**Kick-off: panel tachometer with running-hours counter**

Restorers of old cars, boats and tractors need one dashboard gauge that shows engine speed and adds up running hours, and looks right beside 1950s instruments. We expect to sell 3,000 a year at a middle price. Cost matters, but not ahead of looks and reliability.

**Fit**
- Existing round panel hole, 85 to 86 mm, in panels 2 to 14 mm thick. No new holes in the dash.
- Cover 3 mm of worn panel round the hole. At most 110 mm across.
- At most 90 mm deep behind the panel's front face, wiring excepted.
- At most 450 g with its fixings.

**Speed**
- 0 to 6,000 rpm from the ignition coil of four-, six- or eight-cylinder engines, set once without opening the gauge.
- 100 rpm must move the pointer's tip at least 1.5 mm.
- Error at most 120 rpm.
- If power is lost at any speed, the pointer returns to zero.

**Hours**
- Seven figures, the last showing tenths, to match owners' log sheets.
- Readable with the battery disconnected. No reset.
- Within 0.01%.

**Electrical**
- 11.5 to 16 V. Must survive reversed leads and a 24 V jump start.
- Owners' looms end in ring terminals for #10 screws.
- Lighting runs from the separate dash-light circuit with a type 194 wedge bulb, changed from behind without opening the gauge.

**Environment**
- -20 to +85 °C behind the dash.
- Rain and hose water on the face; dust and splashes behind.
- 40 g shocks.

**Making it**
We are a small instrument maker that moulds, forms sheet metal and assembles by hand at the bench. Tools must pay back on a few thousand gauges a year, and there is no automatic assembly line.

---

**What the pointer must do**

Two lines of the brief settle the movement: 100 rpm must move the tip 1.5 mm, and the pointer must fall to zero when power is lost. A common moving-coil meter sweeps about 90 degrees, so 100 rpm is 1.5 degrees. The tip then needs a 57 mm pointer, whose swing is 81 mm wide. That is more than the inside of a case with 2 mm walls for an 85 mm hole. A stepper motor on the pointer gives the sweep, but stays where it is when the supply goes.

I choose an air-core movement: two crossed coils round a magnet on the pointer's shaft. It can sweep 270 degrees, so 100 rpm is 4.5 degrees, or 2.2 mm at a 27.5 mm tip. A hairspring brings the pointer home. It is phosphor bronze, 0.05 x 0.4 mm and about 113 mm long, so its rate is 110,000 x 0.4 x 0.05³ / (12 x 113) = 0.0041 N mm per radian. Wound three quarters of a turn at zero, it gives 0.019 N mm there and 0.038 at full scale. I estimate friction and magnetic drag at up to 0.011 N mm together, and the magnet's torque at 0.32; both need testing. A stop pin catches the pointer just under 3 degrees below zero.

The magnet is a 12 x 4 mm ferrite ring in a closed bobbin with silicone fluid, which damps it. The bobbin is in two halves, because the rotor has to go in before the coils are wound over it. A steel tube, 28.6 mm across and 22 mm long, keeps stray fields out. It is bought soft-annealed to limit its drag on the magnet.

**Hours that stay without a battery**

A liquid-crystal counter goes blank when the battery is off, and a cell of its own would need changing inside a sealed gauge. Number drums keep and show their reading without power. Seven drums of 14.8 mm diameter at 4.1 mm pitch fill a 28.5 mm window.

A small stepper with 20 steps a turn drives the tenths drum through 27/12 and 20/8, a reduction of 5.625. That makes 112.5 steps an hour, one each 32 s. A 32,768 Hz watch crystal gives exactly 2^20 cycles in 32 s, so the divider is plain binary, but for the few cycles by which the program is to correct a hot or cold crystal. Between drums, a carry pinion with alternate long and short teeth locks the higher drum, and moves it one digit for each turn of the lower. Acetal and nylon alternate through the train, so no gear meshes with its own plastic.

**Three things behind one dial**

The movement has to be central. The counter lies below it, with its axis 25.4 mm down, and the bulb stands 29 mm above centre. The frame's plate and the circuit board both stop 20 mm above centre, which leaves the bulb open to the white case. Light reaches the face through the 2.7 mm gap between the 75 mm dial and the case wall, under a mask ring that hides the gap.

One frame of glass-filled polyester carries dial, movement, counter and motor, so the works can be built on the bench and slid in whole. Four screws from the back pass through the case and the board into its legs.

**Holding on to an old dash**

Screws through a front flange would need new holes. A ring nut on the barrel would need an outside thread on the case, and so a mould that splits along it. I use a U-shaped clamp on two #10-32 studs, 68 mm apart.

Fingers on a knurled nut reach about 0.7 N m, which on a dry brass thread pulls 0.7 / (0.275 x 0.00483), or about 530 N a stud. The clamp's legs bear 11.2 mm outside the studs. At the stud hole 15.8 x 3.42 mm of steel remains, so the stress is 530 x 11.2 / 30.8 = 193 MPa. S355 steel carries that with a factor of 1.8. The web is 21 mm wide and passes between the lamp and the wire terminals.

The case could be a drawn steel cup, but then the two live studs need insulators. Moulded polypropylene with 30% glass insulates, and white material reflects the bulb's light. Each mounting stud's head bears on about 33 mm², which is 16 MPa. The 2.5 mm floor is thickened to 4.5 mm there, with two webs from stud to stud and gussets up the wall. Hexagon pockets stop all five studs from turning.

**A front that is closed once**

Nobody needs to open the front, so the bezel is rolled behind the case's flange, without screws or a thread. Rolling force varies, and must not decide how hard the seals are squeezed. The glass therefore lies on a hard seat. Below it a 1.5 mm foam gasket has 1.05 mm of room, a 30% squeeze. Above it a 2 mm O-ring has 1.56 mm, or 22%.

**Making 3,000 a year**

Plastic pieces are injection moulded. The frame needs two slides for the counter walls' outsides and cross holes; the case needs none. Bezel and mask start as laser-cut discs, so only the forming and piercing tools are dedicated. The dial is cut and engraved in one laser set-up, with its figures, 0 to 6 in thousands of rpm, outside the scale, where the pointer doesn't hide them. The drums' digits are stamped hot through foil, white on the black drums and black on the white one, beside the strip of rim that locks the carry pinions. The model has the digits' shape, but not their colour. The clamp is drilled after bending, because its holes lie close to the bends. Shafts and coil pins come from drawn wire. Glass, O-ring, magnet, hairspring, fluid, motor, thermistor, bulb, holder and fasteners are bought.

**Order at the bench**

1. Bond magnet to shaft, dose the fluid into the bobbin cup, lay in the rotor, glue on the lid and wind both coils.
2. Lay drums and spring in the frame and push their shaft through. Add cluster gear, carry pinions and the second shaft, then the motor with its pinion.
3. Screw on the movement, then fit shield, board, hairspring, dial and pointer.
4. Fix the studs in the case, solder the terminals' leads to the board, slide in the works and drive the four screws.
5. Lay in mask, gasket, glass, O-ring and bezel, and roll the bezel shut.
6. Fit lamp, blanking plugs and clamp.

**Against the brief**

- Hole and cover: met. The case is 84.6 mm at its widest behind the flange, and the bezel 96 mm. Pushed to one side of an 86 mm hole, it still covers 4.3 mm.
- Panels of 2 to 14 mm: met. The legs close to 0.5 mm, and at 14 mm the nuts are fully on their threads.
- Depth: met, 79.2 mm to the stud tips.
- Mass: about 400 g by estimate, so inside 450 g; to be weighed.
- Tip movement: met, 2.2 mm.
- Speed error: to be tested, and at risk. I estimate 115 to 130 rpm low in +85 °C air with the lamp on, against 120. A thermistor therefore sits on the board, 2.7 mm behind the coils, and by its reading the controller is to turn the coils' field further on as they warm; how much error that leaves has to be tested at -20 and +85 °C, with the lamp on.
- Return to zero: met on paper, 0.019 N mm against 0.011; to be tested cold and hot.
- Four, six or eight cylinders: to be tested, once the controller's program is written. The switch is reached from the back, behind a rubber plug.
- Seven figures, no reset, readable without power: met, with digits 2.9 mm high. The largest carry asks an estimated 0.21 N mm of the motor, which samples must confirm.
- Hours within 0.01%: missed at +85 °C, as the controller's program is still to be written. The crystal loses 0.034 ppm x 60² = 122 ppm, or 0.012%. The program is to make up for it by the thermistor's reading, at +85 °C by counting 128 cycles fewer in each 32 s step. Before release it must be tested at -20 and +85 °C with the lamp on.
- Supply range, reversed leads and jump start: to be tested, once the circuit is drawn. An unsuppressed 100 V load dump, which the brief doesn't ask for, may burn out the input resistors; whether the gauge must survive one has to be settled before the circuit is drawn.
- Ring terminals: met, three #10-32 studs.
- Bulb: met. The holder comes out from behind with a push and a 45 degree turn, and has its own leads.
- Water, dust and splashes: to be tested. The gasket is at the top of its squeeze range, and nothing seals the bezel to the panel, so hose water can run in behind the dash. A foam ring has to be added there; it isn't in the model yet.
- 40 g shock: to be tested. The gauge pulls with 0.4 x 40 x 9.81 = 157 N against 1,060 N of clamping.
- Cost: not costed. The price of pieces and tools, and whether the tools pay back at 3,000 a year, must be worked out before any are ordered.

Some weak spots stay open. The case has sharp inside corners, at an estimated 47 MPa against about 85 at room temperature, but at +85 °C the polypropylene keeps only about half its strength. Before release the corners need radii, or the case a plastic that is stronger when hot, and its creep under the studs when hot needs a test. The dial is located only by its two screws. The bezel has no lead-in over the glass, so the bench hand must centre it. Of the board's components the model has only the thermistor; the circuit and layout of the rest have still to be worked out.

design.py (build123d, millimetres) builds the pieces and their assembly, and ends with product, the parts list, where each made piece names the folder of its shop programs. Its other words: bodies: what moves as one, the first standing still; joins: how the copies of a body hold; joints: a tree, each at 0 in the pose drawn; after: joints that move first; holds_by: the pair that keeps a setting, or hand, or load; flexible: thin and springy; stops: copies that meet at the end of a range; couples: gears, screws, belts and cables; followers: pushed along until they touch; springs: their two ends; cables: drawn only; order: each copy with the way it comes from, and how far; show: about six seconds of the product at work; stands: false if it is held, hung or bolted down; mounted: what a wall, door or bench holds; comes_out: pulls right out; pushed: stays until it is moved on; in_place: wound, tied or threaded where it sits; yearly: how many are made in a year; spec: the ratings, loads, sizes and flows of such a product; turn: leaves its place by turning. Part 1 of 2:

FILE: design.py
"""Panel tachometer, 0 to 6,000 rpm, with an air-core movement and a seven-drum hour meter."""
from math import acos, cos, degrees, pi, radians, tan

from build123d import *


# Gauge axes: x to the right, y up, z toward the driver; the dial's face is z = 0.
FOOT = (Align.CENTER, Align.CENTER, Align.MIN)
HEAD = (Align.CENTER, Align.CENTER, Align.MAX)
DRAFT = 0.6
PRESS, KNURL_PRESS = 0.02, 0.03  # interference of a contact or a knurled neck, and of the pointer on its knurl
SLIP, GLUE, ROOT = 0.1, 0.05, 0.5  # play in a moulded seat and for adhesive, radius at a boss's foot

# Dial, scale and pointer
DIAL_D, DIAL_T, DIAL_BORE = 75, 0.91, 5
SCALE_RADII, LINE_W, LINE_DEPTH = (22.2, 23.4, 25.8, 27), 0.5, 0.3
ZERO, SWEEP, TICKS = 225, 270, 13
TICK_ANGLES = [ZERO - SWEEP * k / (TICKS - 1) for k in range(TICKS)]
FIGURE_R, FIGURE_H, LEGEND, LEGEND_AT, LEGEND_H = 29.6, 3.6, "1000 RPM", (0, 11), 2.4
STROKE_W = 1.2  # in steps of the grid, 4 wide and 8 high, on which the strokes run from point to point
STROKES = {
    "0": "10 30 41 47 38 18 07 01 10", "1": "06 28 20", "2": "07 18 38 47 45 00 40", "3": "07 18 38 47 45 34 43 41 30 10 01",
    "4": "30 38 03 43", "5": "48 08 04 34 43 41 30 10 01", "6": "47 38 18 07 01 10 30 41 43 34 14", "7": "08 48 10",
    "8": "14 05 07 18 38 47 45 34 43 41 30 10 01 03 14 34", "9": "01 10 30 41 47 38 18 07 05 14 34",
    "R": "00 08 38 47 45 34 14 40", "P": "00 08 38 47 45 34 14", "M": "00 08 24 48 40", " ": "",
}
WINDOW_X, COUNTER_Y, WINDOW_W, WINDOW_H, WINDOW_R = -0.9, -25.4, 28.5, 5.6, 0.7
DIAL_SCREWS = [(-21, COUNTER_Y), (21, COUNTER_Y)]
SMALL_SCREW, SMALL_PILOT, SMALL_CLEAR = 2.2, 1.75, 2.6
RIB_W, RIB_H = 5.4, 1.8
STOP_AT, STOP_D, STOP_H = (-12.1, -16.9), 4, 3.2
POINTER_RANGE = [-2.6, 343.8]  # from the stop pin round to its far side
STOP_STEM, STOP_CLEAR, UPSET_D, UPSET_H = 1.6, 1.9, 2.8, 0.6
REACH, SPEAR_AT, SPEAR_W, TAIL_AT, TAIL_R, HUB_D = 27.5, 16.3, 3.6, 14.5, 3, 6.2
SPEAR_ROOT, SPEAR_END, BITE_AT, BITE_R = 13.8, 21, 16.1, 2.4
POINTER_Z, BLADE_T, HUB_T, COLLET_D, COLLET_L = 2.1, 0.9, 1.2, 3.4, 3

# Front: the O-ring presses the lens on a seat of the case, so each seal has a gland of fixed depth
BEZEL_D, BEZEL_OPENING, LIP_R, CREST, STEP_R, MASK_OPENING = 96, 84, 42.5, (43.6, 45.7), 46.5, 69
BEZEL_T, BEZEL_BEND, ROLLED_R = 0.46, 0.8, 45.3
FLANGE_D, FLANGE_Z, FLANGE_T, REBATE_D, MOUTH_H = 94.8, 5, 3, 88.6, 1
GASKET_D, GASKET_BORE, LENS_SEAT_D, FOAM_T, FOAM_SQUEEZE = 91.4, 85, 92, 1.5, 0.3  # closed-cell EPDM
MASK_D, MASK_T, MASK_CONE, MASK_DROP, MASK_BEND = 88, 0.61, (35, 41.8), 2, 2
LENS_D, LENS_T, RING_BORE, CORD, CORD_SQUEEZE = 94, 3, 87, 2, 0.22
FOAM_H, CORD_H = FOAM_T * (1 - FOAM_SQUEEZE), CORD * (1 - CORD_SQUEEZE)
MASK_Z = FLANGE_Z - MASK_T
LENS_Z = FLANGE_Z + FOAM_H
LENS_FRONT = LENS_Z + LENS_T
FLANGE_BACK = FLANGE_Z - FLANGE_T

# Frame and board
PLATE_Z, PLATE_T, PLATE_D, PLATE_W, TOP_EDGE = -3.1, 2, 74, 54, 20
PLATE_BACK = PLATE_Z - PLATE_T
LEGS, LEG_D, LEG_CORE = [(x, y) for x in (-22, 22) for y in (-5, 15)], 6.6, 3.6
CASE_SCREW, CASE_PILOT, CASE_CLEAR, CASE_HOLE, PILOT_L = 2.9, 2.35, 3.2, 3.4, 8
BOARD_Z, BOARD_T, BOARD_D = -31, 1.6, 74
BOARD_BACK = BOARD_Z - BOARD_T
MOTOR_PADS, WIRE_HOLE, PIN_HOLE = [(30, -6 + 2.5 * k) for k in range(4)], 0.8, 1.2
LEAD_PADS = [(-7, -32), (2, -32), (8, -32)]  # for the leads from the terminal studs
THERMISTOR = (2, 1.25, 0.8)  # in the middle of the board, behind the coils

# Case and mounting: a 3-3/8 in (85 to 86 mm) panel hole, #10-32 UNF studs, a type 194 bulb
CASE_D, CASE_WALL, CASE_DRAFT, FLOOR_Z, FLOOR_T = 84.6, 2, 1, -41.6, 2.5
CASE_BACK = FLOOR_Z - FLOOR_T
STUD_D, STUD_PITCH, STUD_CLEAR, STUD_AF, STUD_HEAD = 4.83, 25.4 / 32, 5.2, 7.94, 3
NUT_AF, NUT_T, WASHER_D, WASHER_T, LOCK_D, LOCK_T, THUMB_D, THUMB_T = 9.53, 3.2, 11.1, 0.8, 8.5, 1.2, 12.7, 8.3
TERMINALS, TERMINAL_L = [(-17, -26), (0, -31), (17, -26)], 19.05  # signal, ground, plus
MOUNTS, MOUNT_L, POCKET_D, POCKET_H = [(-34, 0), (34, 0)], 38.1, 12.4, 4
PAD_D, PAD_T, WEB_T, WEB_H = 26, 2, 2, 5  # the floor is thickened and ribbed for the pull of the mounting studs
GUSSET_R, GUSSET_H, GUSSET_W = 37.8, 28, 21
MOUNT_Z = FLOOR_Z + PAD_T
LOOP_Z = (FLOOR_Z + POCKET_H + BOARD_BACK) / 2
SWITCH_AT, TRIMMER_AT, PLUG_HOLE, PLUG_D, PLUG_BEAD, PLUG_T = (0, 14), (12.5, 14), 7.94, 11, 9, 1.2
LAMP_AT, BARREL_D, LUG_SPAN, LUG_W, LUG_T, LUG_PLAY, LAMP_TWIST = (0, 29), 12.5, 16, 3, 1.5, 0.3, 45
STOP_L, DETENT_W, DETENT_H, DETENT_RAMP = 2.6, 1.5, 0.25, 25
LAMP_FLANGE, FOAM_BORE, WEDGE, WEDGE_L, SOCKET_MOUTH, SOCKET_L = 18, 12, (9.5, 2.1), 8, 2, 14
LEAD_PITCH, CONNECTOR, CONNECTOR_X, CONNECTOR_Z = 5, (11, 6, 18), 14, -68
LAMP_TURN = LAMP_TWIST + degrees(LUG_PLAY / (LUG_SPAN / 2))
SOCKET_BACK = FLOOR_Z + SOCKET_MOUTH - SOCKET_L
NUT_STACK = WASHER_T + LOCK_T + NUT_T
CLAMP_T, CLAMP_W, CLAMP_SPAN, CLAMP_BEND, CLAMP_TIP_R = 3.42, 21, 87, 4.5, 2
CLAMP_GAP, THICKEST_PANEL, STUD_PULL = 0.5, 16, 530  # newtons from 0.7 N m on a dry brass nut
CLAMP_Z = CASE_BACK - NUT_STACK
CLAMP_LEG = FLANGE_BACK - BEZEL_T - CLAMP_GAP - CLAMP_Z
CLAMP_TRAVEL = THICKEST_PANEL - CLAMP_GAP
STACKS = [(CASE_BACK, at) for at in TERMINALS + MOUNTS] + [(CASE_BACK - NUT_STACK, at) for at in TERMINALS]  # washer, lock washer, nut

# Air-core movement
SHAFT_D, SHAFT_LEAD, BEARING_D, ROTOR_D, ROTOR_T, ROTOR_PLAY, THRUST_H = 1.5, 0.3, 1.7, 12, 4, 0.2, 0.2
CORE_W, CUP_H, LID_T, CAVITY_D, CAVITY_H, SPIGOT_H = 15, 8.6, 1.2, 13, 5.6, 0.6
BOBBIN_D, POST_AT, POST_H, SLEEVE_D, PIVOT_H, PEG_D, PEG_H = 23.8, 6.9, 6.6, 3.4, 1.2, 1.65, 1.5
PEG_PLAY = 0.4  # the lid's spigot centres it, so the pegs have room toward the middle
COIL_W, COIL_T, PIN_D, PIN_L, PIN_GRIP = 9.4, 3, 1, 9.5, 3.5
SHIELD_D, SHIELD_T, SHIELD_L, SEAT_D, SEAT_T, SEAT_H = 28.575, 0.9, 22, 28.9, 1.4, 3  # 1-1/8 in tube
TURNS, INNER_OHMS, OUTER_OHMS = 840, 87, 104  # wound for the 5 V drive, of 0.112 mm wire, which fills 62% of the room beside the sleeve
HAIR_T, HAIR_W, HAIR_PITCH, HAIR_TURNS, HAIR_COLLET, HAIR_Z, ANCHOR_D = 0.05, 0.4, 0.8, 5, 3.2, -2.2, 1.4
ANCHOR_AT = (HAIR_COLLET / 2 + HAIR_PITCH * HAIR_TURNS + ANCHOR_D / 2, 0)
POSTS = [(x, y) for x in (-POST_AT, POST_AT) for y in (-POST_AT, POST_AT)]
CUP_Z = PLATE_BACK - POST_H - LID_T
CORE_H = CUP_H + LID_T
CORE_BACK = CUP_Z - CUP_H
CORE_Z = CORE_BACK + CORE_H / 2
PIN_TOP = CORE_BACK - POST_H + PIN_GRIP
WRAP_Z = PIN_TOP - PIN_GRIP - 1  # the coil ends are wrapped and soldered here
ROTOR_Z = CUP_Z - SPIGOT_H - THRUST_H - ROTOR_PLAY - ROTOR_T
SHAFT_Z = CUP_Z - CAVITY_H - PIVOT_H
SHAFT_L = POINTER_Z - SHAFT_Z

# Hour meter: 20 steps a turn x 27/12 x 20/8 = 112.5 steps an hour, one each 32 s
DRUMS, DRUM_PITCH, FIRST_BAND, BAND_W, TENTHS_W, TENTHS_SHOWN = 7, 4.1, -14.7, 2.5, 3.5, 2
DRUM_D, DRUM_Z, DRUM_HUB, DRUM_CORE = 14.8, -9.4, 4.2, 10
DIGIT_H, DIGIT_DEPTH = 2.9, 0.2  # stamped with flat type
HOOD_GAP, HOOD_END, SLOT_ARC, SLOT_SHIFT, SLOT_FLARE = 0.2, 1, 50, 0.25, 0.7
TOOTH_W, LOCK_W, GEAR_W, END_PLAY, HUB_GAP = 0.7, 0.6, 1.4, 0.1, 0.2
AXLE_D, AXLE_NECK, AXLE_HEAD, AXLE_HEAD_H, AXLE_POINT, PINION_D, PINION_HUB = 2, 2.3, 3.4, 0.8, 0.5, 7.4, 3.8
AXLE_BORE = AXLE_D + SLIP
WELL_D, WELL_DEPTH = 2.4, 0.6  # a well keeps a gate's stub below a face that something runs past
TENTHS_GATE, CLUSTER_GATE = (4, 0), (3, 0)  # on the drum's web, and over a tooth of the cluster's pinion
DRUM_M, DRUM_TEETH, PINION_TEETH = 0.7, 20, 8
BEVEL, BEVEL_WAY = 30, -60  # the end of a carry pinion's short tooth slopes toward the rim that it meets
MOTOR_M, WHEEL_TEETH, MOTOR_TEETH, MOTOR_PINION_W, SHROUD_T = 0.5, 27, 12, 2.5, 0.8
PRESSURE_ANGLE, DRUM_SHIFT, MOTOR_SHIFT, BACKLASH = 20, 0.4, 0.2, 0.12
WALL_LEFT, WALL_RIGHT, WALL_T, WALL_EDGE = -16.5, 16.8, 2.1, 4.2
SPRING_D, SPRING_WIRE, SPRING_COILS, SPRING_FREE = 6, 0.3, 3, 6  # closes up the drums with 0.3 N
MOTOR_D, MOTOR_L, MOTOR_SHAFT, MOTOR_REACH, MOTOR_FLAT, MOTOR_PILOT, PILOT_T = 10, 10, 1.5, 8, 0.5, 4, 1
MOTOR_EARS, EAR_T, EAR_HOLE, BOSS_D, BOSS_L, PINION_HOLE = 15, 0.8, 2.3, 5, 4, 8
PINION_Z = DRUM_Z - DRUM_M * (DRUM_TEETH + PINION_TEETH) / 2
MOTOR_Y = COUNTER_Y + MOTOR_M * (WHEEL_TEETH + MOTOR_TEETH) / 2
MOTOR_X = WALL_RIGHT + WALL_T + BOSS_L
WHEEL_X, SHROUD_X = WALL_RIGHT - GEAR_W, WALL_RIGHT + 2 * HUB_GAP
BLOCK, BLOCK_PITCH = 3, 1.6  # the motor's terminal block
BLOCK_X = MOTOR_X + MOTOR_L - BLOCK
MOTOR_SCREWS = [(MOTOR_Y, PINION_Z + side * MOTOR_EARS / 2) for side in (-1, 1)]
BANDS = [FIRST_BAND + DRUM_PITCH * k for k in range(DRUMS)]
SPRING_X = FIRST_BAND + BAND_W - TOOTH_W
SPRING_L = SPRING_X - WALL_LEFT
AXLE_L = WALL_RIGHT - WALL_LEFT + 2 * WALL_T
DIGIT = 36
CARRIED = DIGIT / 2  # a drum that shows 0 has just finished its carry


def sheet_faces(points, bend, thickness):
    """Upper and lower line of a pressed section, from its middle line as (radius, z)."""
    with BuildLine() as line:
        FilletPolyline(points, radius=bend)
    return [line.wire().offset_2d(thickness / 2, side=side, closed=False) for side in (Side.LEFT, Side.RIGHT)]


def pressed_ring(points, bend, thickness):
    with BuildPart() as ring:
        with BuildSketch(Plane.XZ):
            sides = sheet_faces(points, bend, thickness)
            ends = [sorted((side @ 0, side @ 1), key=lambda p: (p - Vector(points[0])).length) for side in sides]
            with BuildLine():
                add(sides)
                for a, b in zip(*ends):
                    Line(a, b)
            make_face()
        revolve()
    return ring.part


def bezel_section():
    """Lip, crest, step and skirt, down to the rolled edge."""
    half = BEZEL_T / 2
    crest, step = LENS_FRONT + CORD_H + half, LENS_FRONT + half + 0.2
    skirt, back = BEZEL_D / 2 - half, FLANGE_BACK - half
    return [(BEZEL_OPENING / 2, step), (LIP_R, step), (CREST[0], crest), (CREST[1], crest), (STEP_R, step),
            (skirt, step), (skirt, back), (ROLLED_R, back)]


def make_bezel():
    return pressed_ring(bezel_section(), BEZEL_BEND, BEZEL_T)


def mask_section():
    lip, rim = MASK_T / 2 - MASK_DROP, MASK_T / 2
    return [(MASK_OPENING / 2, lip), (MASK_CONE[0], lip), (MASK_CONE[1], rim), (MASK_D / 2, rim)]


def make_mask():
    return pressed_ring(mask_section(), MASK_BEND, MASK_T)


def circles(builder, z, least, most):
    """The whole circles at a level, between two radii."""
    level = builder.edges().filter_by(GeomType.CIRCLE).filter_by_position(Axis.Z, z - 0.01, z + 0.01)
    return level.filter_by(lambda edge: edge.is_closed and least - 0.01 < edge.radius < most + 0.01)


def ring(outside, bore, height):
    with BuildPart() as piece:
        with BuildSketch():
            Circle(outside / 2)
            Circle(bore / 2, mode=Mode.SUBTRACT)
        extrude(amount=height)
    return piece.part


def rod(diameter, length):
    with BuildPart() as piece:
        Cylinder(diameter / 2, length, align=FOOT)
    return piece.part


def make_gasket():
    return ring(GASKET_D, GASKET_BORE, FOAM_T)


def make_lens():
    return rod(LENS_D, LENS_T)


def make_o_ring():
    with BuildPart() as seal:
        Torus((RING_BORE + CORD) / 2, CORD / 2)
    return seal.part


def lettering(text, height):
    """Figures and letters in round-ended strokes."""
    unit = height / (8 + STROKE_W)
    with BuildSketch() as letters:
        for k, letter in enumerate(text):
            middle = 7 * (k - (len(text) - 1) / 2)
            points = [Vector(int(x) - 2 + middle, int(y) - 4) * unit for x, y in STROKES[letter].split()]
            for ends in zip(points, points[1:]):
                low, high = sorted(ends, key=lambda end: end.Y)
                way = high - low
                with Locations(low + way * 0.5):
                    SlotCenterToCenter(way.length, STROKE_W * unit, rotation=degrees(acos(way.X / way.length)))
    return letters.sketch


def make_dial():
    inner, outer = SCALE_RADII[0] - LINE_W / 2, SCALE_RADII[-1] + LINE_W / 2
    figures = [lettering(str(k), FIGURE_H) for k in range(TICKS // 2 + 1)]
    legend = lettering(LEGEND, LEGEND_H)
    with BuildPart() as dial:
        with BuildSketch():
            Circle(DIAL_D / 2)
            Circle(DIAL_BORE / 2, mode=Mode.SUBTRACT)
            with Locations((WINDOW_X, COUNTER_Y)):
                RectangleRounded(WINDOW_W, WINDOW_H, WINDOW_R, mode=Mode.SUBTRACT)
            with Locations(DIAL_SCREWS):
                Circle(SMALL_CLEAR / 2, mode=Mode.SUBTRACT)
            with Locations(STOP_AT):
                Circle(STOP_CLEAR / 2, mode=Mode.SUBTRACT)
        extrude(amount=-DIAL_T)
        with BuildSketch():  # the scale: four arcs, and a tick each 500 rpm
            for radius in reversed(SCALE_RADII):
                Circle(radius + LINE_W / 2)
                Circle(radius - LINE_W / 2, mode=Mode.SUBTRACT)
            Polygon((0, 0), Vector(DIAL_D, 0).rotate(Axis.Z, ZERO), Vector(DIAL_D, 0).rotate(Axis.Z, ZERO - SWEEP),
                    align=None, mode=Mode.SUBTRACT)
            with PolarLocations((inner + outer) / 2, TICKS, ZERO, -SWEEP, endpoint=True):
                Rectangle(outer - inner - 0.1, LINE_W)
            for angle, figure in zip(TICK_ANGLES[::2], figures):  # a figure each 1,000 rpm
                with Locations(Vector(FIGURE_R, 0).rotate(Axis.Z, angle)):
                    add(figure)
            with Locations(LEGEND_AT):
                add(legend)
        extrude(amount=-LINE_DEPTH, mode=Mode.SUBTRACT)
    return dial.part


def make_pointer():
    with BuildPart() as pointer:
        with BuildSketch():
            with BuildLine():  # half of the blade, from tail to tip
                Polyline((-TAIL_AT, 0), (-TAIL_AT, 0.65), (0, 0.6), (SPEAR_ROOT, 0.45))
                RadiusArc((SPEAR_ROOT, 0.45), (SPEAR_AT, SPEAR_W / 2), -3.5)
                RadiusArc((SPEAR_AT, SPEAR_W / 2), (SPEAR_END, 0.4), -9)
                Polyline((SPEAR_END, 0.4), (REACH, 0.3), (REACH, 0))
                mirror(about=Plane.XZ)
            make_face()
            with Locations((-TAIL_AT, 0)):  # the crescent takes back part of the blade's weight
                Circle(TAIL_R)
            with Locations((-BITE_AT, 0)):
                Circle(BITE_R, mode=Mode.SUBTRACT)
        extrude(amount=BLADE_T)
        Cylinder(HUB_D / 2, HUB_T, align=FOOT)
        Cylinder(COLLET_D / 2, COLLET_L, align=HEAD)
        Cylinder((SHAFT_D - KNURL_PRESS) / 2, COLLET_L, align=HEAD, mode=Mode.SUBTRACT)
    return pointer.part


def make_stop_pin():
    with BuildPart() as pin:
        Cylinder(STOP_D / 2, STOP_H, align=FOOT)
        Cylinder(STOP_STEM / 2, DIAL_T, align=HEAD)
        with Locations((0, 0, -DIAL_T)):  # riveted behind the dial
            Cylinder(UPSET_D / 2, UPSET_H, align=HEAD)
    return pin.part

def make_case():
    slope = tan(radians(CASE_DRAFT))
    outside, inside = CASE_D / 2, CASE_D / 2 - CASE_WALL
    with BuildPart() as case:
        with BuildSketch(Plane.XZ) as section:
            Polygon((0, CASE_BACK), (outside - (FLANGE_BACK - CASE_BACK) * slope, CASE_BACK), (outside, FLANGE_BACK), (FLANGE_D / 2, FLANGE_BACK),
                    (FLANGE_D / 2, LENS_Z), (LENS_SEAT_D / 2, LENS_Z), (LENS_SEAT_D / 2, FLANGE_Z),  # the lens lies on this seat
                    (REBATE_D / 2, FLANGE_Z), (REBATE_D / 2, MASK_Z), (outside, MASK_Z),  # the mask ring lies flush in this rebate
                    (inside, MASK_Z - MOUTH_H), (inside - (FLANGE_Z - FLOOR_Z) * slope, FLOOR_Z), (0, FLOOR_Z), align=None)
            fillet(section.vertices().group_by(Axis.Y)[2], ROOT)
            for level, radius in ((1, 1), (0, 2)):
                fillet(section.vertices().group_by(Axis.Y)[level].sort_by(Axis.X)[-1], radius)
        revolve()
        with BuildSketch(Plane.XY.offset(FLOOR_Z)), Locations(LEGS):  # bosses that carry the board
            Circle(LEG_D / 2)
        extrude(amount=BOARD_BACK - FLOOR_Z, taper=DRAFT)
        with BuildSketch(Plane.XY.offset(FLOOR_Z)), Locations(TERMINALS):
            Circle(POCKET_D / 2)
        extrude(amount=POCKET_H, taper=DRAFT)
        fillet(circles(case, FLOOR_Z, 0, POCKET_D / 2), ROOT)
        with BuildSketch(Plane.XY.offset(FLOOR_Z)):  # pads under the mounting studs
            with Locations(MOUNTS):
                Circle(PAD_D / 2)
            Circle(inside, mode=Mode.INTERSECT)
        extrude(amount=PAD_T)
        with BuildSketch(Plane.XY.offset(FLOOR_Z)):  # two webs from stud to stud
            with GridLocations(0, POCKET_D - WEB_T, 1, 2):
                Rectangle(MOUNTS[1][0] - MOUNTS[0][0], WEB_T - 0.2)
        extrude(amount=WEB_H, taper=DRAFT)
        with BuildSketch(Plane.XY.offset(FLOOR_Z)):  # the studs' bosses run into the wall
            with PolarLocations(MOUNTS[1][0] + POCKET_D / 2, 2):
                SlotCenterToCenter(POCKET_D, POCKET_D)
            Circle(inside, mode=Mode.INTERSECT)
        extrude(amount=PAD_T + POCKET_H, taper=DRAFT)
        with BuildPart():  # and gussets lead their pull on up the wall, outside the board
            with BuildSketch(Plane.XZ):
                Polygon((GUSSET_R - 0.2, FLOOR_Z), (inside, FLOOR_Z), (inside, FLOOR_Z + GUSSET_H), (GUSSET_R, BOARD_BACK), align=None)
            revolve()
            with BuildSketch(Plane.XY.offset(FLOOR_Z)):
                Rectangle(CASE_D, GUSSET_W)
            extrude(amount=GUSSET_H, taper=DRAFT, mode=Mode.INTERSECT)
        for z, height, places in ((FLOOR_Z, POCKET_H, TERMINALS), (MOUNT_Z, GUSSET_H, MOUNTS)):  # pockets that keep the studs from turning
            with BuildSketch(Plane.XY.offset(z)), Locations(places):
                RegularPolygon(STUD_AF / 2 + SLIP, 6, major_radius=False, rotation=30)
            extrude(amount=height, taper=-DRAFT, mode=Mode.SUBTRACT)
        with BuildSketch(Plane.XY.offset(FLOOR_Z)):  # the lamp socket's lugs turn between these stops
            for turn, aside in ((LAMP_TWIST, (LUG_W + WEB_T) / 2), (0, -(LUG_W + WEB_T) / 2 - LUG_PLAY)):
                with Locations(LAMP_AT), PolarLocations(0, 2, turn), Locations((LUG_SPAN / 2, aside)):
                    Rectangle(STOP_L, WEB_T)
        extrude(amount=LUG_T)
        with BuildSketch(Plane.XY.offset(FLOOR_Z)):  # and drop behind these ramped detents
            with Locations(LAMP_AT), PolarLocations(0, 2, LAMP_TWIST), Locations((LUG_SPAN / 2 - 0.5, -(LUG_W + DETENT_W) / 2)):
                Rectangle(STOP_L, DETENT_W)
        extrude(amount=DETENT_H, taper=90 - DETENT_RAMP)
        with BuildSketch(Plane.XY.offset(CASE_BACK)), Locations(LEGS):
            Circle(CASE_HOLE / 2)
        extrude(amount=BOARD_BACK - CASE_BACK, taper=-DRAFT, mode=Mode.SUBTRACT)
        with BuildSketch(Plane.XY.offset(CASE_BACK)):
            with Locations(TERMINALS + MOUNTS):
                Circle(STUD_CLEAR / 2)
            with Locations(SWITCH_AT, TRIMMER_AT):
                Circle(PLUG_HOLE / 2)
            with Locations(LAMP_AT):  # keyhole of the twist-lock socket
                Circle(BARREL_D / 2 + 0.15)
                Rectangle(LUG_SPAN + 2 * LUG_PLAY, LUG_W + 2 * LUG_PLAY)
        extrude(amount=FLOOR_T + PAD_T, mode=Mode.SUBTRACT)
    return case.part


def counter_wall(outline, inner_x, side):
    """Flat outside, where a slide forms it, and drafted inside."""
    with BuildPart() as wall:
        with BuildSketch(Plane.YZ.offset(inner_x)):
            Polygon(*outline, align=None)
        extrude(amount=WALL_T, dir=(side, 0, 0))
        inner = wall.faces().sort_by(Axis.X)[0 if side > 0 else -1]
        draft(inner, Plane.XY.offset(PLATE_BACK).reverse(), DRAFT)
    return wall.part


def wall_outlines():
    low, high, lean = COUNTER_Y - WALL_EDGE, COUNTER_Y + WALL_EDGE, 0.5
    tip, ear, top = PINION_Z - WALL_EDGE, MOTOR_SCREWS[0][1] - 3, MOTOR_Y + PINION_HOLE / 2 + 1.5
    left = [(low - lean, PLATE_BACK), (low, tip), (high, tip), (high + lean, PLATE_BACK)]
    right = [(low - lean, PLATE_BACK), (low, tip), (MOTOR_Y - 3, ear), (top, ear), (top + lean, PLATE_BACK)]
    return left, right

def drum_room():
    with BuildPart() as room:
        with BuildSketch(Plane.YZ.offset(WALL_LEFT)), Locations((COUNTER_Y, DRUM_Z)):
            Circle(DRUM_D / 2 + HOOD_GAP)
        extrude(amount=WALL_RIGHT - WALL_LEFT)
    return room.part


def make_frame():
    left, right = wall_outlines()
    with BuildPart() as frame:
        with BuildSketch(Plane.XY.offset(PLATE_Z)):
            with Locations((0, TOP_EDGE)):
                RectangleRounded(PLATE_W, PLATE_D, 4, align=(Align.CENTER, Align.MAX))
            Circle(PLATE_D / 2, mode=Mode.INTERSECT)
        extrude(amount=-PLATE_T)
        with BuildSketch(Plane.YZ.offset(WALL_LEFT - HOOD_END)):  # a black hood hides the gears, and cradles the drums until their shaft is in
            with Locations((COUNTER_Y, DRUM_Z)):
                Circle(-DIAL_T - DRUM_Z - SLIP / 2)
            split(bisect_by=Plane.XZ.offset(-PLATE_Z), keep=Keep.BOTTOM)
        extrude(amount=WALL_RIGHT - WALL_LEFT + 2 * HOOD_END)
        add(drum_room(), mode=Mode.SUBTRACT)
        with BuildSketch(Plane((0, COUNTER_Y, DRUM_Z), (1, 0, 0), (0, -1, 0)).rotated((-SLOT_ARC / 2, 0, 0))):  # a flared slot for each number band
            for x, width in zip(BANDS, [BAND_W] * (DRUMS - 1) + [TENTHS_W]):
                Polygon((x + SLOT_SHIFT, DRUM_D / 2), (x + width, DRUM_D / 2), (x + width + SLOT_FLARE, -DRUM_Z),
                        (x + SLOT_SHIFT - SLOT_FLARE, -DRUM_Z), align=None)
        revolve(axis=Axis((0, COUNTER_Y, DRUM_Z), (1, 0, 0)), revolution_arc=SLOT_ARC, mode=Mode.SUBTRACT)
        add([counter_wall(left, WALL_LEFT, -1), counter_wall(right, WALL_RIGHT, 1)])
        with BuildSketch(Plane.XY.offset(PLATE_Z)):  # pads under the dial
            with Locations(LEGS):
                Circle(LEG_D / 2)
            with Locations(DIAL_SCREWS):
                Circle(SMALL_SCREW + 0.3)
        extrude(amount=-DIAL_T - PLATE_Z)
        with BuildSketch(Plane.XY.offset(PLATE_BACK)), Locations(DIAL_SCREWS):  # the dial screws end in these ribs
            Rectangle(RIB_W, RIB_W)
        extrude(amount=-RIB_H)
        with BuildSketch(Plane.XY.offset(PLATE_BACK)):
            with Locations(LEGS):
                Circle(LEG_D / 2)
        extrude(amount=BOARD_Z - PLATE_BACK, taper=DRAFT)
        with BuildSketch(Plane.XY.offset(PLATE_BACK)):  # seat of the shield
            Circle(SEAT_D / 2 + SEAT_T)
            Circle(SEAT_D / 2, mode=Mode.SUBTRACT)
        extrude(amount=-SEAT_H)
        fillet(circles(frame, PLATE_BACK, LEG_D / 2, LEG_D / 2) + circles(frame, PLATE_Z, 0, LEG_D / 2), ROOT)
        with Locations((*ANCHOR_AT, PLATE_Z)):  # the hairspring's eye goes over this peg
            Cylinder(ANCHOR_D / 2, -DIAL_T - PLATE_Z - SLIP, align=FOOT)
        with BuildSketch(Plane.XY.offset(-DIAL_T)):  # hollow legs
            with Locations(LEGS):
                Circle(LEG_CORE / 2)
        extrude(amount=BOARD_Z + PILOT_L + DIAL_T, taper=DRAFT, mode=Mode.SUBTRACT)
        with Locations(Plane.XY.offset(-DIAL_T)):
            for places, diameter in ((LEGS, CASE_PILOT), (DIAL_SCREWS, SMALL_PILOT), (POSTS[::3], SMALL_CLEAR), ([(0, 0)], SLEEVE_D + 0.2)):
                with Locations(places):
                    Hole(diameter / 2)
        for diameter, side in ((AXLE_NECK - PRESS, -1), (AXLE_BORE, 1)):  # the counter shafts' necks, and their points
            with BuildSketch(Plane.YZ), Locations((COUNTER_Y, DRUM_Z), (COUNTER_Y, PINION_Z)):
                Circle(diameter / 2)
            extrude(amount=side * PLATE_W / 2, mode=Mode.SUBTRACT)
        with BuildSketch(Plane.YZ.offset(MOTOR_X)), Locations(MOTOR_SCREWS):  # the motor stands on two bosses
            Circle(BOSS_D / 2)
        extrude(amount=-BOSS_L, taper=-DRAFT)
        with BuildSketch(Plane.YZ.offset(WALL_RIGHT)):
            with Locations((MOTOR_Y, PINION_Z)):
                Circle(PINION_HOLE / 2)
            with Locations(MOTOR_SCREWS):
                Circle(SMALL_PILOT / 2)
        extrude(amount=WALL_T + BOSS_L, mode=Mode.SUBTRACT)
    return frame.part


def bobbin_blank(core_h):
    """A square core and four corner posts, between which the coils lie."""
    with BuildPart() as blank:
        with BuildSketch():
            Circle(BOBBIN_D / 2)
            for turn in (0, 90):
                Rectangle(BOBBIN_D + 1, COIL_W, rotation=turn, mode=Mode.SUBTRACT)
        extrude(amount=core_h + POST_H, taper=DRAFT)
        with BuildSketch():
            Rectangle(CORE_W, CORE_W)
        extrude(amount=core_h, taper=DRAFT)
    return blank.part


def make_bobbin_cup():
    with BuildPart() as cup:
        add(bobbin_blank(CUP_H))
        Cylinder(CAVITY_D / 2, SPIGOT_H, align=FOOT, mode=Mode.SUBTRACT)
        with BuildSketch(Plane.XY.offset(SPIGOT_H)):  # the rotor turns here
            Circle(CAVITY_D / 2)
        extrude(amount=CAVITY_H - SPIGOT_H, taper=DRAFT, mode=Mode.SUBTRACT)
        Cylinder(BEARING_D / 2, CAVITY_H + PIVOT_H, align=FOOT, mode=Mode.SUBTRACT)
        with Locations(POSTS[3]):  # cup and lid each have a peg that keys it to the other
            Cylinder(PEG_D / 2, PEG_H, align=HEAD)
        with BuildSketch(), Locations(POSTS[0]):  # the flanks of this radial slot line up the posts
            SlotOverall(PEG_D + PEG_PLAY, PEG_D + SLIP, rotation=45)
        extrude(amount=PEG_H + 0.6, mode=Mode.SUBTRACT)  # with room for the gate's stub
        with Locations(Plane.XY.offset(CUP_H + POST_H)), Locations(POSTS):
            Hole(PIN_D / 2, PIN_GRIP)  # the coil pins are moulded in
    return cup.part


def make_bobbin_lid():
    with BuildPart() as lid:
        add(bobbin_blank(LID_T))
        Cylinder((CAVITY_D - SLIP) / 2, SPIGOT_H, align=HEAD)
        Cylinder(SLEEVE_D / 2, SPIGOT_H + THRUST_H, align=HEAD)  # the rotor's forward stop
        with Locations(POSTS[1]):
            Cylinder(PEG_D / 2, PEG_H, align=HEAD)
        with BuildSketch(Plane.XY.offset(LID_T)):
            Circle(SLEEVE_D / 2 + 0.05)
        extrude(amount=POST_H + PLATE_T / 2, taper=DRAFT)
        with BuildSketch(lid.faces().sort_by(Axis.Z)[-1]):  # the shaft bears at the sleeve's tip
            Circle(BEARING_D / 2)
        extrude(amount=-LID_T - POST_H - PLATE_T, taper=-DRAFT, mode=Mode.SUBTRACT)
        with Locations(Plane.XY.offset(LID_T + POST_H)), Locations(POSTS):
            Hole(SMALL_PILOT / 2, POST_H)
        with Locations(POSTS[2]):  # clears the cup's peg
            Hole((PEG_D + PEG_PLAY) / 2)
    return lid.part


def make_damping_fluid():
    """As dosed, behind the rotor; it spreads round the rotor, and stays below the shaft."""
    return ring(ROTOR_D, BEARING_D, ROTOR_Z - CUP_Z + CAVITY_H)


def make_hairspring():
    """Wound up three quarters of a turn at zero, it presses the pointer toward the stop with 0.019 N mm, and 0.038 at full scale."""
    with BuildPart() as spring:
        with BuildSketch():
            for k in range(2 * HAIR_TURNS):  # half turns about two centres
                radius = HAIR_COLLET / 2 + HAIR_PITCH * (k + 0.5) / 2
                with BuildSketch(mode=Mode.PRIVATE) as half:
                    Circle(radius + HAIR_T / 2)
                    Circle(radius - HAIR_T / 2, mode=Mode.SUBTRACT)
                    split(bisect_by=Plane.XZ, keep=Keep.BOTTOM)
                with PolarLocations(-HAIR_PITCH / 4, 1, 180 * k):
                    add(half.sketch)
            with Locations(ANCHOR_AT):
                Circle(ANCHOR_D / 2 + 2 * HAIR_T)
                Circle(ANCHOR_D / 2, mode=Mode.SUBTRACT)
        extrude(amount=HAIR_W / 2, both=True)
        Cylinder(HAIR_COLLET / 2 + HAIR_T, 3 * HAIR_W)
        Hole((SHAFT_D - PRESS) / 2)
    return spring.part


def make_coil(height):
    """Wound over cup and lid, and parted round the sleeve."""
    with BuildPart() as coil:
        with BuildSketch(Plane.XZ):
            RectangleRounded(CORE_W + 2 * COIL_T, height + 2 * COIL_T, COIL_T)
            Rectangle(CORE_W, height, mode=Mode.SUBTRACT)
        extrude(amount=COIL_W / 2, both=True)
        Cylinder(SLEEVE_D / 2 + 0.1, height, align=FOOT, mode=Mode.SUBTRACT)
    return coil.part


def make_rotor():
    return ring(ROTOR_D, SHAFT_D + GLUE, ROTOR_T)


def make_pointer_shaft():
    """Knurled where the pointer's collet grips it."""
    with BuildPart() as shaft:
        Cylinder(SHAFT_D / 2, SHAFT_L, align=FOOT)
        chamfer(shaft.edges().sort_by(Axis.Z)[-1], SHAFT_LEAD)
    return shaft.part


def make_coil_pin():
    return rod(PIN_D, PIN_L)


def make_shield():
    return ring(SHIELD_D, SHIELD_D - 2 * SHIELD_T, SHIELD_L)


def counter_shaft_profile():
    head, neck, shank = AXLE_HEAD / 2, AXLE_NECK / 2, AXLE_D / 2
    return [(0, -AXLE_HEAD_H), (head, -AXLE_HEAD_H), (head, 0), (neck, 0), (neck, WALL_T - 0.3), (shank, WALL_T),
            (shank, AXLE_L), (shank - AXLE_POINT, AXLE_L + 2 * AXLE_POINT), (0, AXLE_L + 2 * AXLE_POINT)]


def make_counter_shaft():
    """Slips through the left wall, the wheels and the right wall; only its knurled neck is pressed in, up to the head."""
    with BuildPart() as shaft:
        with BuildSketch(Plane.XZ):
            Polygon(*counter_shaft_profile(), align=None)
        revolve()
    return shaft.part


def make_counter_spring():
    return ring(SPRING_D, SPRING_D - 2 * SPRING_WIRE, SPRING_L)


def root_radius(teeth, module, shift):
    return module * (teeth / 2 - 1.25 + shift)


def tooth_gap(teeth, module, shift, tip_d):
    """The room between two involute teeth, on the x axis."""
    alpha = radians(PRESSURE_ANGLE)
    base, root = module * teeth / 2 * cos(alpha), root_radius(teeth, module, shift)
    width = module * (pi / 2 - 2 * shift * tan(alpha)) + BACKLASH / 2

    def flank(radius):
        roll = acos(min(1, base / radius))
        return Vector(radius, 0).rotate(Axis.Z, degrees(width / (module * teeth) - tan(alpha) + alpha + tan(roll) - roll))

    start, end = max(base, root + 0.05), tip_d / 2 + 0.05
    points = [flank(start + (end - start) * k / 4) for k in range(5)]
    foot = points[0].normalized() * root
    with BuildSketch() as gap:
        with BuildLine():
            RadiusArc((root, 0), foot, -root)
            Line(foot, points[0])
            Spline(points)
            Line(points[-1], (end + 0.5, 0))
            mirror(about=Plane.XZ)
        make_face()
    return gap.sketch


def gear(teeth, module, shift, tip_d=None, turned=0):
    tip_d = tip_d or module * (teeth + 2 + 2 * shift)
    gap = tooth_gap(teeth, module, shift, tip_d)
    with BuildSketch() as wheel:
        Circle(tip_d / 2)
        with PolarLocations(0, teeth, turned):
            add(gap, mode=Mode.SUBTRACT)
    return wheel.sketch


def pinion_teeth():
    return gear(PINION_TEETH, DRUM_M, DRUM_SHIFT, PINION_D, turned=180 / PINION_TEETH)


def drum(band_w, gear_w, hub_end):
    """Two carry teeth, the number band, whose rim locks the pinion, and a full gear."""
    teeth = gear(DRUM_TEETH, DRUM_M, -DRUM_SHIFT, DRUM_D)
    digits = [lettering(str(k), DIGIT_H) for k in range(10)]
    middle = Vector(0, 0, (LOCK_W + END_PLAY + band_w) / 2)  # the pinion's long teeth run beside the digits
    with BuildPart() as wheel:
        Cylinder(DRUM_D / 2, band_w, align=FOOT)
        extrude(tooth_gap(DRUM_TEETH, DRUM_M, -DRUM_SHIFT, DRUM_D), LOCK_W + END_PLAY, dir=(0, 0, 1), mode=Mode.SUBTRACT)
        with BuildSketch():
            add(teeth)
            Rectangle(DRUM_D, 4, align=(Align.MIN, Align.CENTER), mode=Mode.INTERSECT)
            Circle(root_radius(DRUM_TEETH, DRUM_M, -DRUM_SHIFT))
        extrude(amount=-TOOTH_W)
        with BuildSketch(Plane.XY.offset(band_w)):
            add(teeth)
        extrude(amount=gear_w)
        with Locations((0, 0, -TOOTH_W)):
            Cylinder(DRUM_CORE / 2, BAND_W, align=FOOT, mode=Mode.SUBTRACT)
        with Locations((0, 0, hub_end)):  # the hub bears on the next drum, and so sets the pitch
            Cylinder(DRUM_HUB / 2, hub_end + DRUM_PITCH - BAND_W - TOOTH_W, align=HEAD)
        fillet(circles(wheel, BAND_W - TOOTH_W, 0, DRUM_CORE / 2), ROOT)
        Hole(AXLE_BORE / 2)
        for k, digit in enumerate(digits):
            out = Vector(1, 0, 0).rotate(Axis.Z, 180 - CARRIED - DIGIT * k)
            with BuildSketch(Plane(origin=out * (DRUM_D / 2 + DIGIT_DEPTH) + middle, x_dir=(0, 0, 1), z_dir=out)):
                add(digit)
            extrude(amount=-2 * DIGIT_DEPTH, mode=Mode.SUBTRACT)
    return wheel.part


def make_hour_drum():
    return drum(BAND_W, TOOTH_W, BAND_W + TOOTH_W)


def make_tenths_drum():
    with BuildPart() as wheel:
        add(drum(TENTHS_W, GEAR_W, WALL_RIGHT - BANDS[-1]))
        with Locations((*TENTHS_GATE, TENTHS_W + GEAR_W)):  # the cluster wheel runs past this face
            Hole(WELL_D / 2, WELL_DEPTH)
    return wheel.part


def make_carry_pinion():
    """Eight teeth, of which every other one runs on over the rim of the lower drum."""
    teeth, width = pinion_teeth(), DRUM_PITCH - BAND_W - 2 * END_PLAY
    with BuildPart() as pinion:
        extrude(teeth, width, dir=(0, 0, -1))
        with PolarLocations(DRUM_M * PINION_TEETH / 2, PINION_TEETH // 2), Locations(Rot(0, 0, BEVEL_WAY) * Rot(0, BEVEL, 0)):
            Box(2, 2, 1, align=FOOT, mode=Mode.SUBTRACT)  # the pinion floats in mid carry, and these bevels lead it back beside the rim
        with BuildSketch():
            for turn in (45, -45):
                Rectangle(PINION_D + 1, 1.5, rotation=turn)
            add(teeth, mode=Mode.INTERSECT)
        extrude(amount=LOCK_W)
        with Locations((0, 0, LOCK_W)):
            Cylinder(PINION_HUB / 2, DRUM_PITCH - HUB_GAP, align=HEAD)
        Hole(AXLE_BORE / 2)
    return pinion.part


def make_cluster_gear():
    with BuildPart() as cluster:
        extrude(gear(WHEEL_TEETH, MOTOR_M, -MOTOR_SHIFT, turned=90), GEAR_W, dir=(0, 0, 1))
        extrude(pinion_teeth(), GEAR_W, dir=(0, 0, -1))
        Cylinder(PINION_HUB / 2, WHEEL_X - BANDS[-1] - LOCK_W - HUB_GAP, align=HEAD)
        Hole(AXLE_BORE / 2)
        with Locations((*CLUSTER_GATE, GEAR_W)):  # this face runs on the frame's wall
            Hole(WELL_D / 2, WELL_DEPTH)
    return cluster.part


def flatted_shaft(play=0):
    with BuildSketch() as section:
        Circle((MOTOR_SHAFT + play) / 2)
        split(bisect_by=Plane.YZ.offset(MOTOR_FLAT + play / 2), keep=Keep.BOTTOM)
    return section.sketch

def make_motor_pinion():
    """Slides on the shaft and is driven by its flat; the shroud runs behind the cluster wheel, which keeps it on."""
    teeth = gear(MOTOR_TEETH, MOTOR_M, MOTOR_SHIFT, turned=180 / MOTOR_TEETH)
    with BuildPart() as pinion:
        extrude(teeth, MOTOR_PINION_W, dir=(0, 0, -1))
        Cylinder(MOTOR_M * (MOTOR_TEETH / 2 + 1 + MOTOR_SHIFT), SHROUD_T, align=FOOT)
        Cylinder(PINION_HUB / 2, MOTOR_X - PILOT_T - 2 * HUB_GAP - SHROUD_X, align=FOOT)
        extrude(flatted_shaft(SLIP), MOTOR_REACH, both=True, mode=Mode.SUBTRACT)
    return pinion.part


def make_motor():
    with BuildPart() as motor:
        with BuildSketch():
            SlotCenterToCenter(MOTOR_EARS, BOSS_D)
            with GridLocations(MOTOR_EARS, 0, 2, 1):
                Circle(EAR_HOLE / 2, mode=Mode.SUBTRACT)
        extrude(amount=EAR_T)
        Cylinder(MOTOR_D / 2, MOTOR_L, align=FOOT)
        Cylinder(MOTOR_PILOT / 2, PILOT_T, align=HEAD)
        with Locations((0, MOTOR_D / 2, BLOCK_X - MOTOR_X)):
            Box(4.5 * BLOCK_PITCH, BLOCK, BLOCK)
        Cylinder(MOTOR_SHAFT / 2 + 0.02, MOTOR_L, mode=Mode.SUBTRACT)
    return motor.part


def make_motor_shaft():
    with BuildPart() as shaft:
        Cylinder(MOTOR_SHAFT / 2, 4, align=FOOT)
        Cylinder(MOTOR_SHAFT / 2, PILOT_T, align=HEAD)
        extrude(flatted_shaft(), MOTOR_REACH, dir=(0, 0, -1))
    return shaft.part


def make_board():
    """Seen from the parts' side, which faces the back of the case; only the thermistor is on the other side."""
    with BuildPart() as board:
        with BuildSketch():
            Circle(BOARD_D / 2)
            split(bisect_by=Plane.XZ.offset(-TOP_EDGE))
            for places, diameter in ((LEGS, CASE_CLEAR), (POSTS + LEAD_PADS, PIN_HOLE), (MOTOR_PADS, WIRE_HOLE)):
                with Locations([(-x, y) for x, y in places]):
                    Circle(diameter / 2, mode=Mode.SUBTRACT)
        extrude(amount=BOARD_T)
    return board.part


def make_thermistor():
    with BuildPart() as chip:
        Box(*THERMISTOR, align=FOOT)
    return chip.part


def make_clamp():
    half = CLAMP_SPAN / 2
    with BuildPart() as clamp:
        with BuildSketch(Plane.XZ):
            with BuildLine():
                FilletPolyline((-half, CLAMP_LEG), (-half, 0), (half, 0), (half, CLAMP_LEG), radius=CLAMP_BEND)
                offset(amount=CLAMP_T, side=Side.RIGHT)
            make_face()
        extrude(amount=CLAMP_W / 2, both=True)
        fillet(clamp.edges().filter_by(Axis.X).group_by(Axis.Z)[-1], CLAMP_TIP_R)
        with Locations(MOUNTS):
            Hole(STUD_CLEAR / 2)
    return clamp.part


def make_lamp_socket():
    """Twist-lock holder for a W2.1x9.5d wedge base, with two leads."""
    flange = -FLOOR_T - FOAM_H
    with BuildPart() as socket:
        with Locations((0, 0, SOCKET_MOUTH)):
            Cylinder(BARREL_D / 2, SOCKET_L, align=HEAD)
        with BuildSketch():
            Rectangle(LUG_SPAN + 1, LUG_W)
            Circle(LUG_SPAN / 2, mode=Mode.INTERSECT)
        extrude(amount=LUG_T)
        with Locations((0, 0, flange)):
            Cylinder(LAMP_FLANGE / 2, 1.5, align=HEAD)
        with Locations((0, 0, SOCKET_MOUTH)):
            Box(WEDGE[0], WEDGE[1] - PRESS, WEDGE_L, align=HEAD, mode=Mode.SUBTRACT)  # its contacts grip the base
    return socket.part


def make_lamp_connector():
    """Insulated two-way plug for the dash-light circuit."""
    with BuildPart() as connector:
        Box(*CONNECTOR, align=FOOT)
        fillet(connector.edges().filter_by(Axis.Z), 1.5)
        with Locations((0, 0, CONNECTOR[2])), GridLocations(LEAD_PITCH, 0, 2, 1):
            Hole(1.8, CONNECTOR[2] / 2)
    return connector.part


def make_blanking_plug():
    with BuildPart() as plug:
        Cylinder(PLUG_D / 2, PLUG_T, align=HEAD)
        Cylinder(PLUG_HOLE / 2 + SLIP, FLOOR_T, align=FOOT)
        with Locations((0, 0, FLOOR_T)):
            Cone(PLUG_BEAD / 2, PLUG_HOLE / 2 - 0.3, PLUG_T, align=FOOT)
        Cylinder(PLUG_HOLE / 2 - PLUG_T, FLOOR_T + PLUG_T, align=FOOT, mode=Mode.SUBTRACT)
    return plug.part


def make_bulb():
    with BuildPart() as bulb:
        Cylinder(5.1, 18.8, align=FOOT)
        fillet(bulb.edges().sort_by(Axis.Z)[-1], 4.5)
        Box(*WEDGE, WEDGE_L, align=HEAD)
    return bulb.part


def make_pan_screw(diameter, length, head_d, head_h):
    with BuildPart() as screw:
        Cylinder(head_d / 2, head_h, align=FOOT)
        fillet(screw.edges().sort_by(Axis.Z)[-1], head_h / 2)
        Cylinder(diameter / 2, length, align=HEAD)
        with Locations((0, 0, head_h)):
            for turn in (0, 90):
                Box(head_d / 2, head_d / 8, head_h / 2, (0, 0, turn), align=HEAD, mode=Mode.SUBTRACT)
    return screw.part


def make_stud(length):
    with BuildPart() as stud:
        with BuildSketch():
            RegularPolygon(STUD_AF / 2, 6, major_radius=False, rotation=30)
        extrude(amount=STUD_HEAD)
        Cylinder(STUD_D / 2, length, align=HEAD)
    return stud.part


def make_nut():
    with BuildPart() as nut:
        with BuildSketch():
            RegularPolygon(NUT_AF / 2, 6, major_radius=False, rotation=30)
            Circle(STUD_D / 2, mode=Mode.SUBTRACT)
        extrude(amount=NUT_T)
    return nut.part


def make_thumb_nut():
    with BuildPart() as nut:
        Cylinder(NUT_AF / 2, THUMB_T, align=FOOT)
        with Locations((0, 0, THUMB_T)):
            Cylinder(THUMB_D / 2, THUMB_T / 2, align=HEAD)
        Hole(STUD_D / 2)
    return nut.part


UPRIGHT = Pos(0, 0, BEZEL_D / 2) * Rot(90, 0, 0)


def front(z, at=(0, 0), turn=0):
    return UPRIGHT * Pos(*at, z) * Rot(0, 0, turn)


def rear(z, at=(0, 0)):
    return UPRIGHT * Pos(*at, z) * Rot(0, 180, 0)

def across(x, y, z, turn=0):
    return UPRIGHT * Pos(x, y, z) * Rot(0, 90, 0) * Rot(0, 0, turn)


def point(x, y, z):
    return list(front(z, (x, y)).position)


if __name__ == "__main__":
    hour_drum, carry_pinion, counter_shaft, coil_pin = make_hour_drum(), make_carry_pinion(), make_counter_shaft(), make_coil_pin()
    small_screw, case_screw = make_pan_screw(SMALL_SCREW, 6.5, 4.2, 1.8), make_pan_screw(CASE_SCREW, 22, 5.5, 2.4)
    lock_washer, nut, thumb_nut = ring(LOCK_D, STUD_CLEAR, LOCK_T), make_nut(), make_thumb_nut()
    terminal, mount, washer = make_stud(TERMINAL_L), make_stud(MOUNT_L), ring(WASHER_D, STUD_CLEAR, WASHER_T)
    blanking_plug = make_blanking_plug()
    assembly = Compound(children=[
        front(0) * make_case(),  # Case-1
        front(0) * make_bezel(),  # Bezel-1
        front(LENS_FRONT + CORD_H / 2) * make_o_ring(),  # O-ring-1
        front(LENS_Z) * make_lens(),  # Lens-1
        front(MASK_Z) * make_mask(),  # Mask ring-1
        front(FLANGE_Z + (FOAM_H - FOAM_T) / 2) * make_gasket(),  # Gasket-1
        front(0) * make_dial(),  # Dial-1
        *[front(0, at, 20) * small_screw for at in DIAL_SCREWS],  # Dial screw
        front(0, STOP_AT) * make_stop_pin(),  # Stop pin-1
        front(POINTER_Z, turn=ZERO) * make_pointer(),  # Pointer-1
        front(0) * make_frame(),  # Frame-1
        front(CUP_Z) * Rot(180, 0, 0) * make_bobbin_cup(),  # Bobbin cup-1
        front(CUP_Z) * make_bobbin_lid(),  # Bobbin lid-1
        front(SHAFT_Z) * make_pointer_shaft(),  # Pointer shaft-1
        front(ROTOR_Z) * make_rotor(),  # Rotor magnet-1
        front(CUP_Z - CAVITY_H) * make_damping_fluid(),  # Damping fluid-1
        front(HAIR_Z) * make_hairspring(),  # Hairspring-1
        front(CORE_Z) * make_coil(CORE_H),  # Inner coil-1
        front(CORE_Z, turn=90) * make_coil(CORE_H + 2 * COIL_T),  # Outer coil-1
        *[rear(PIN_TOP, at) * coil_pin for at in POSTS],  # Coil pin
        *[front(PLATE_Z, at) * small_screw for at in POSTS[::3]],  # Movement screw
        rear(PLATE_BACK) * make_shield(),  # Shield-1
        *[across(x, COUNTER_Y, DRUM_Z, CARRIED) * hour_drum for x in BANDS[-2::-1]],  # Hour drum
        across(BANDS[-1], COUNTER_Y, DRUM_Z, CARRIED + TENTHS_SHOWN * DIGIT) * make_tenths_drum(),  # Tenths drum-1
        across(WALL_LEFT, COUNTER_Y, DRUM_Z) * make_counter_spring(),  # Counter spring-1
        *[across(x - END_PLAY, COUNTER_Y, PINION_Z) * carry_pinion for x in BANDS[:0:-1]],  # Carry pinion
        *[across(WALL_LEFT - WALL_T, COUNTER_Y, z) * counter_shaft for z in (DRUM_Z, PINION_Z)],  # Counter shaft
        across(WHEEL_X, COUNTER_Y, PINION_Z) * make_cluster_gear(),  # Cluster gear-1
        across(SHROUD_X, MOTOR_Y, PINION_Z) * make_motor_pinion(),  # Motor pinion-1
        across(MOTOR_X, MOTOR_Y, PINION_Z) * make_motor(),  # Motor-1
        across(MOTOR_X, MOTOR_Y, PINION_Z) * make_motor_shaft(),  # Motor shaft-1
        *[across(MOTOR_X + EAR_T, *at) * small_screw for at in MOTOR_SCREWS],  # Motor screw
        rear(BOARD_Z) * make_board(),  # Board-1
        front(BOARD_Z) * make_thermistor(),  # Thermistor-1
        *[rear(CASE_BACK, at) * case_screw for at in LEGS],  # Case screw
        *[front(CASE_BACK, at) * blanking_plug for at in (SWITCH_AT, TRIMMER_AT)],  # Blanking plug
        *[front(FLOOR_Z, at) * terminal for at in TERMINALS],  # Terminal stud
        *[front(MOUNT_Z, at) * mount for at in MOUNTS],  # Mounting stud
        *[rear(z, at) * washer for z, at in STACKS],  # Washer
        *[rear(z - WASHER_T, at) * lock_washer for z, at in STACKS + [(CLAMP_Z - CLAMP_T + WASHER_T, at) for at in MOUNTS]],  # Lock washer
        *[front(z - NUT_STACK, at) * nut for z, at in STACKS if at in TERMINALS],  # Terminal nut
        *[front(CLAMP_Z, at) * nut for at in MOUNTS],  # Stud nut
        front(CLAMP_Z) * make_clamp(),  # Clamp-1
        *[rear(CLAMP_Z - CLAMP_T - LOCK_T, at) * thumb_nut for at in MOUNTS],  # Thumb nut
        front(FLOOR_Z, LAMP_AT, LAMP_TWIST) * make_lamp_socket(),  # Lamp socket-1
        rear(CASE_BACK + (FOAM_T - FOAM_H) / 2, LAMP_AT) * ring(LAMP_FLANGE, FOAM_BORE, FOAM_T),  # Lamp washer-1
        front(FLOOR_Z + SOCKET_MOUTH, LAMP_AT, LAMP_TWIST) * make_bulb(),  # Bulb-1
        across(CONNECTOR_X, LAMP_AT[1], CONNECTOR_Z) * make_lamp_connector(),  # Lamp connector-1
    ])

FRONT, REAR, RIGHT, LEFT, UP = [0, -1, 0], [0, 1, 0], [1, 0, 0], [-1, 0, 0], [0, 0, 1]
CARRIES = range(1, DRUMS)
LOWER = ["Tenths drum-1"] + [f"Hour drum-{k}" for k in CARRIES]
MOTOR = "stepper motor 10 mm, 18 degrees, two phases, 5 V 120 ohm"
WIRE = f"enamelled copper winding wire 0.112 mm, {TURNS} turns"
NUT_TURN, NUT_OFF = [360 * run / STUD_PITCH for run in (CLAMP_TRAVEL, CLAMP_Z - CLAMP_T - MOUNT_Z + MOUNT_L)]
AN_HOUR = 360 * WHEEL_TEETH / MOTOR_TEETH * DRUM_TEETH / PINION_TEETH


def copies(name, count, first=1):
    return [f"{name}-{k}" for k in range(first, first + count)]


def put(names, way, travel=40):
    return {"put": [names] if isinstance(names, str) else names, "from": way, "travel": travel}


def made(folder, material, finish, **more):
    return {"folder": folder, "material": material, "finish": finish, **more}


def unf(name, length, material="brass"):
    thread = {"male": length < 0, "d": STUD_D, "pitch": STUD_PITCH, "from": [0, 0, 0], "to": [0, 0, length]}
    return {"bought": name, "material": material, "finish": material, "threads": [thread]}


def hinge(name, y, z):
    return {"name": name, "type": "hinge", "on": "case", "moves": name, "at": point(0, y, z), "axis": RIGHT}


def lead(diameter, finish, *route, start="case"):
    return {"d": diameter, "finish": finish, "through": [["case" if k else start, point(*at), way] for k, (at, way) in enumerate(route)]}


product = {
    "name": "Panel tachometer with hour meter",
    "yearly": 3000,
    "pieces": {
        "Case": made("case", "PP-GF30", "white plastic"),
        "Bezel": made("bezel", "stainless steel 304", "polished stainless steel", set=True),
        "Mask ring": made("mask", "aluminium 5052-H32", "#c2a672 paint"),
        "Dial": made("dial", "aluminium 5052-H32", "#c2a672 paint"),
        "Gasket": made("gasket", "foam", "black rubber"),
        "Pointer": made("pointer", "PA6", "#b02822 plastic"),
        "Stop pin": made("stop_pin", "aluminium 5052-H32", "black", set=True),
        "Frame": made("frame", "PBT-GF30", "black plastic"),
        "Bobbin cup": made("bobbin_cup", "PBT-GF30", "#e6e0cc plastic"),
        "Bobbin lid": made("bobbin_lid", "PBT-GF30", "#e6e0cc plastic"),
        "Pointer shaft": made("pointer_shaft", "stainless steel 304", "stainless steel"),
        "Coil pin": made("coil_pin", "brass C260", "tin"),
        "Shield": made("shield", "mild steel S235", "zinc steel"),
        "Hour drum": made("hour_drum", "acetal (POM)", "black plastic"),
        "Tenths drum": made("tenths_drum", "acetal (POM)", "white plastic"),
        "Carry pinion": made("carry_pinion", "PA6", "#e6e0cc plastic"),
        "Cluster gear": made("cluster_gear", "PA6", "#e6e0cc plastic"),
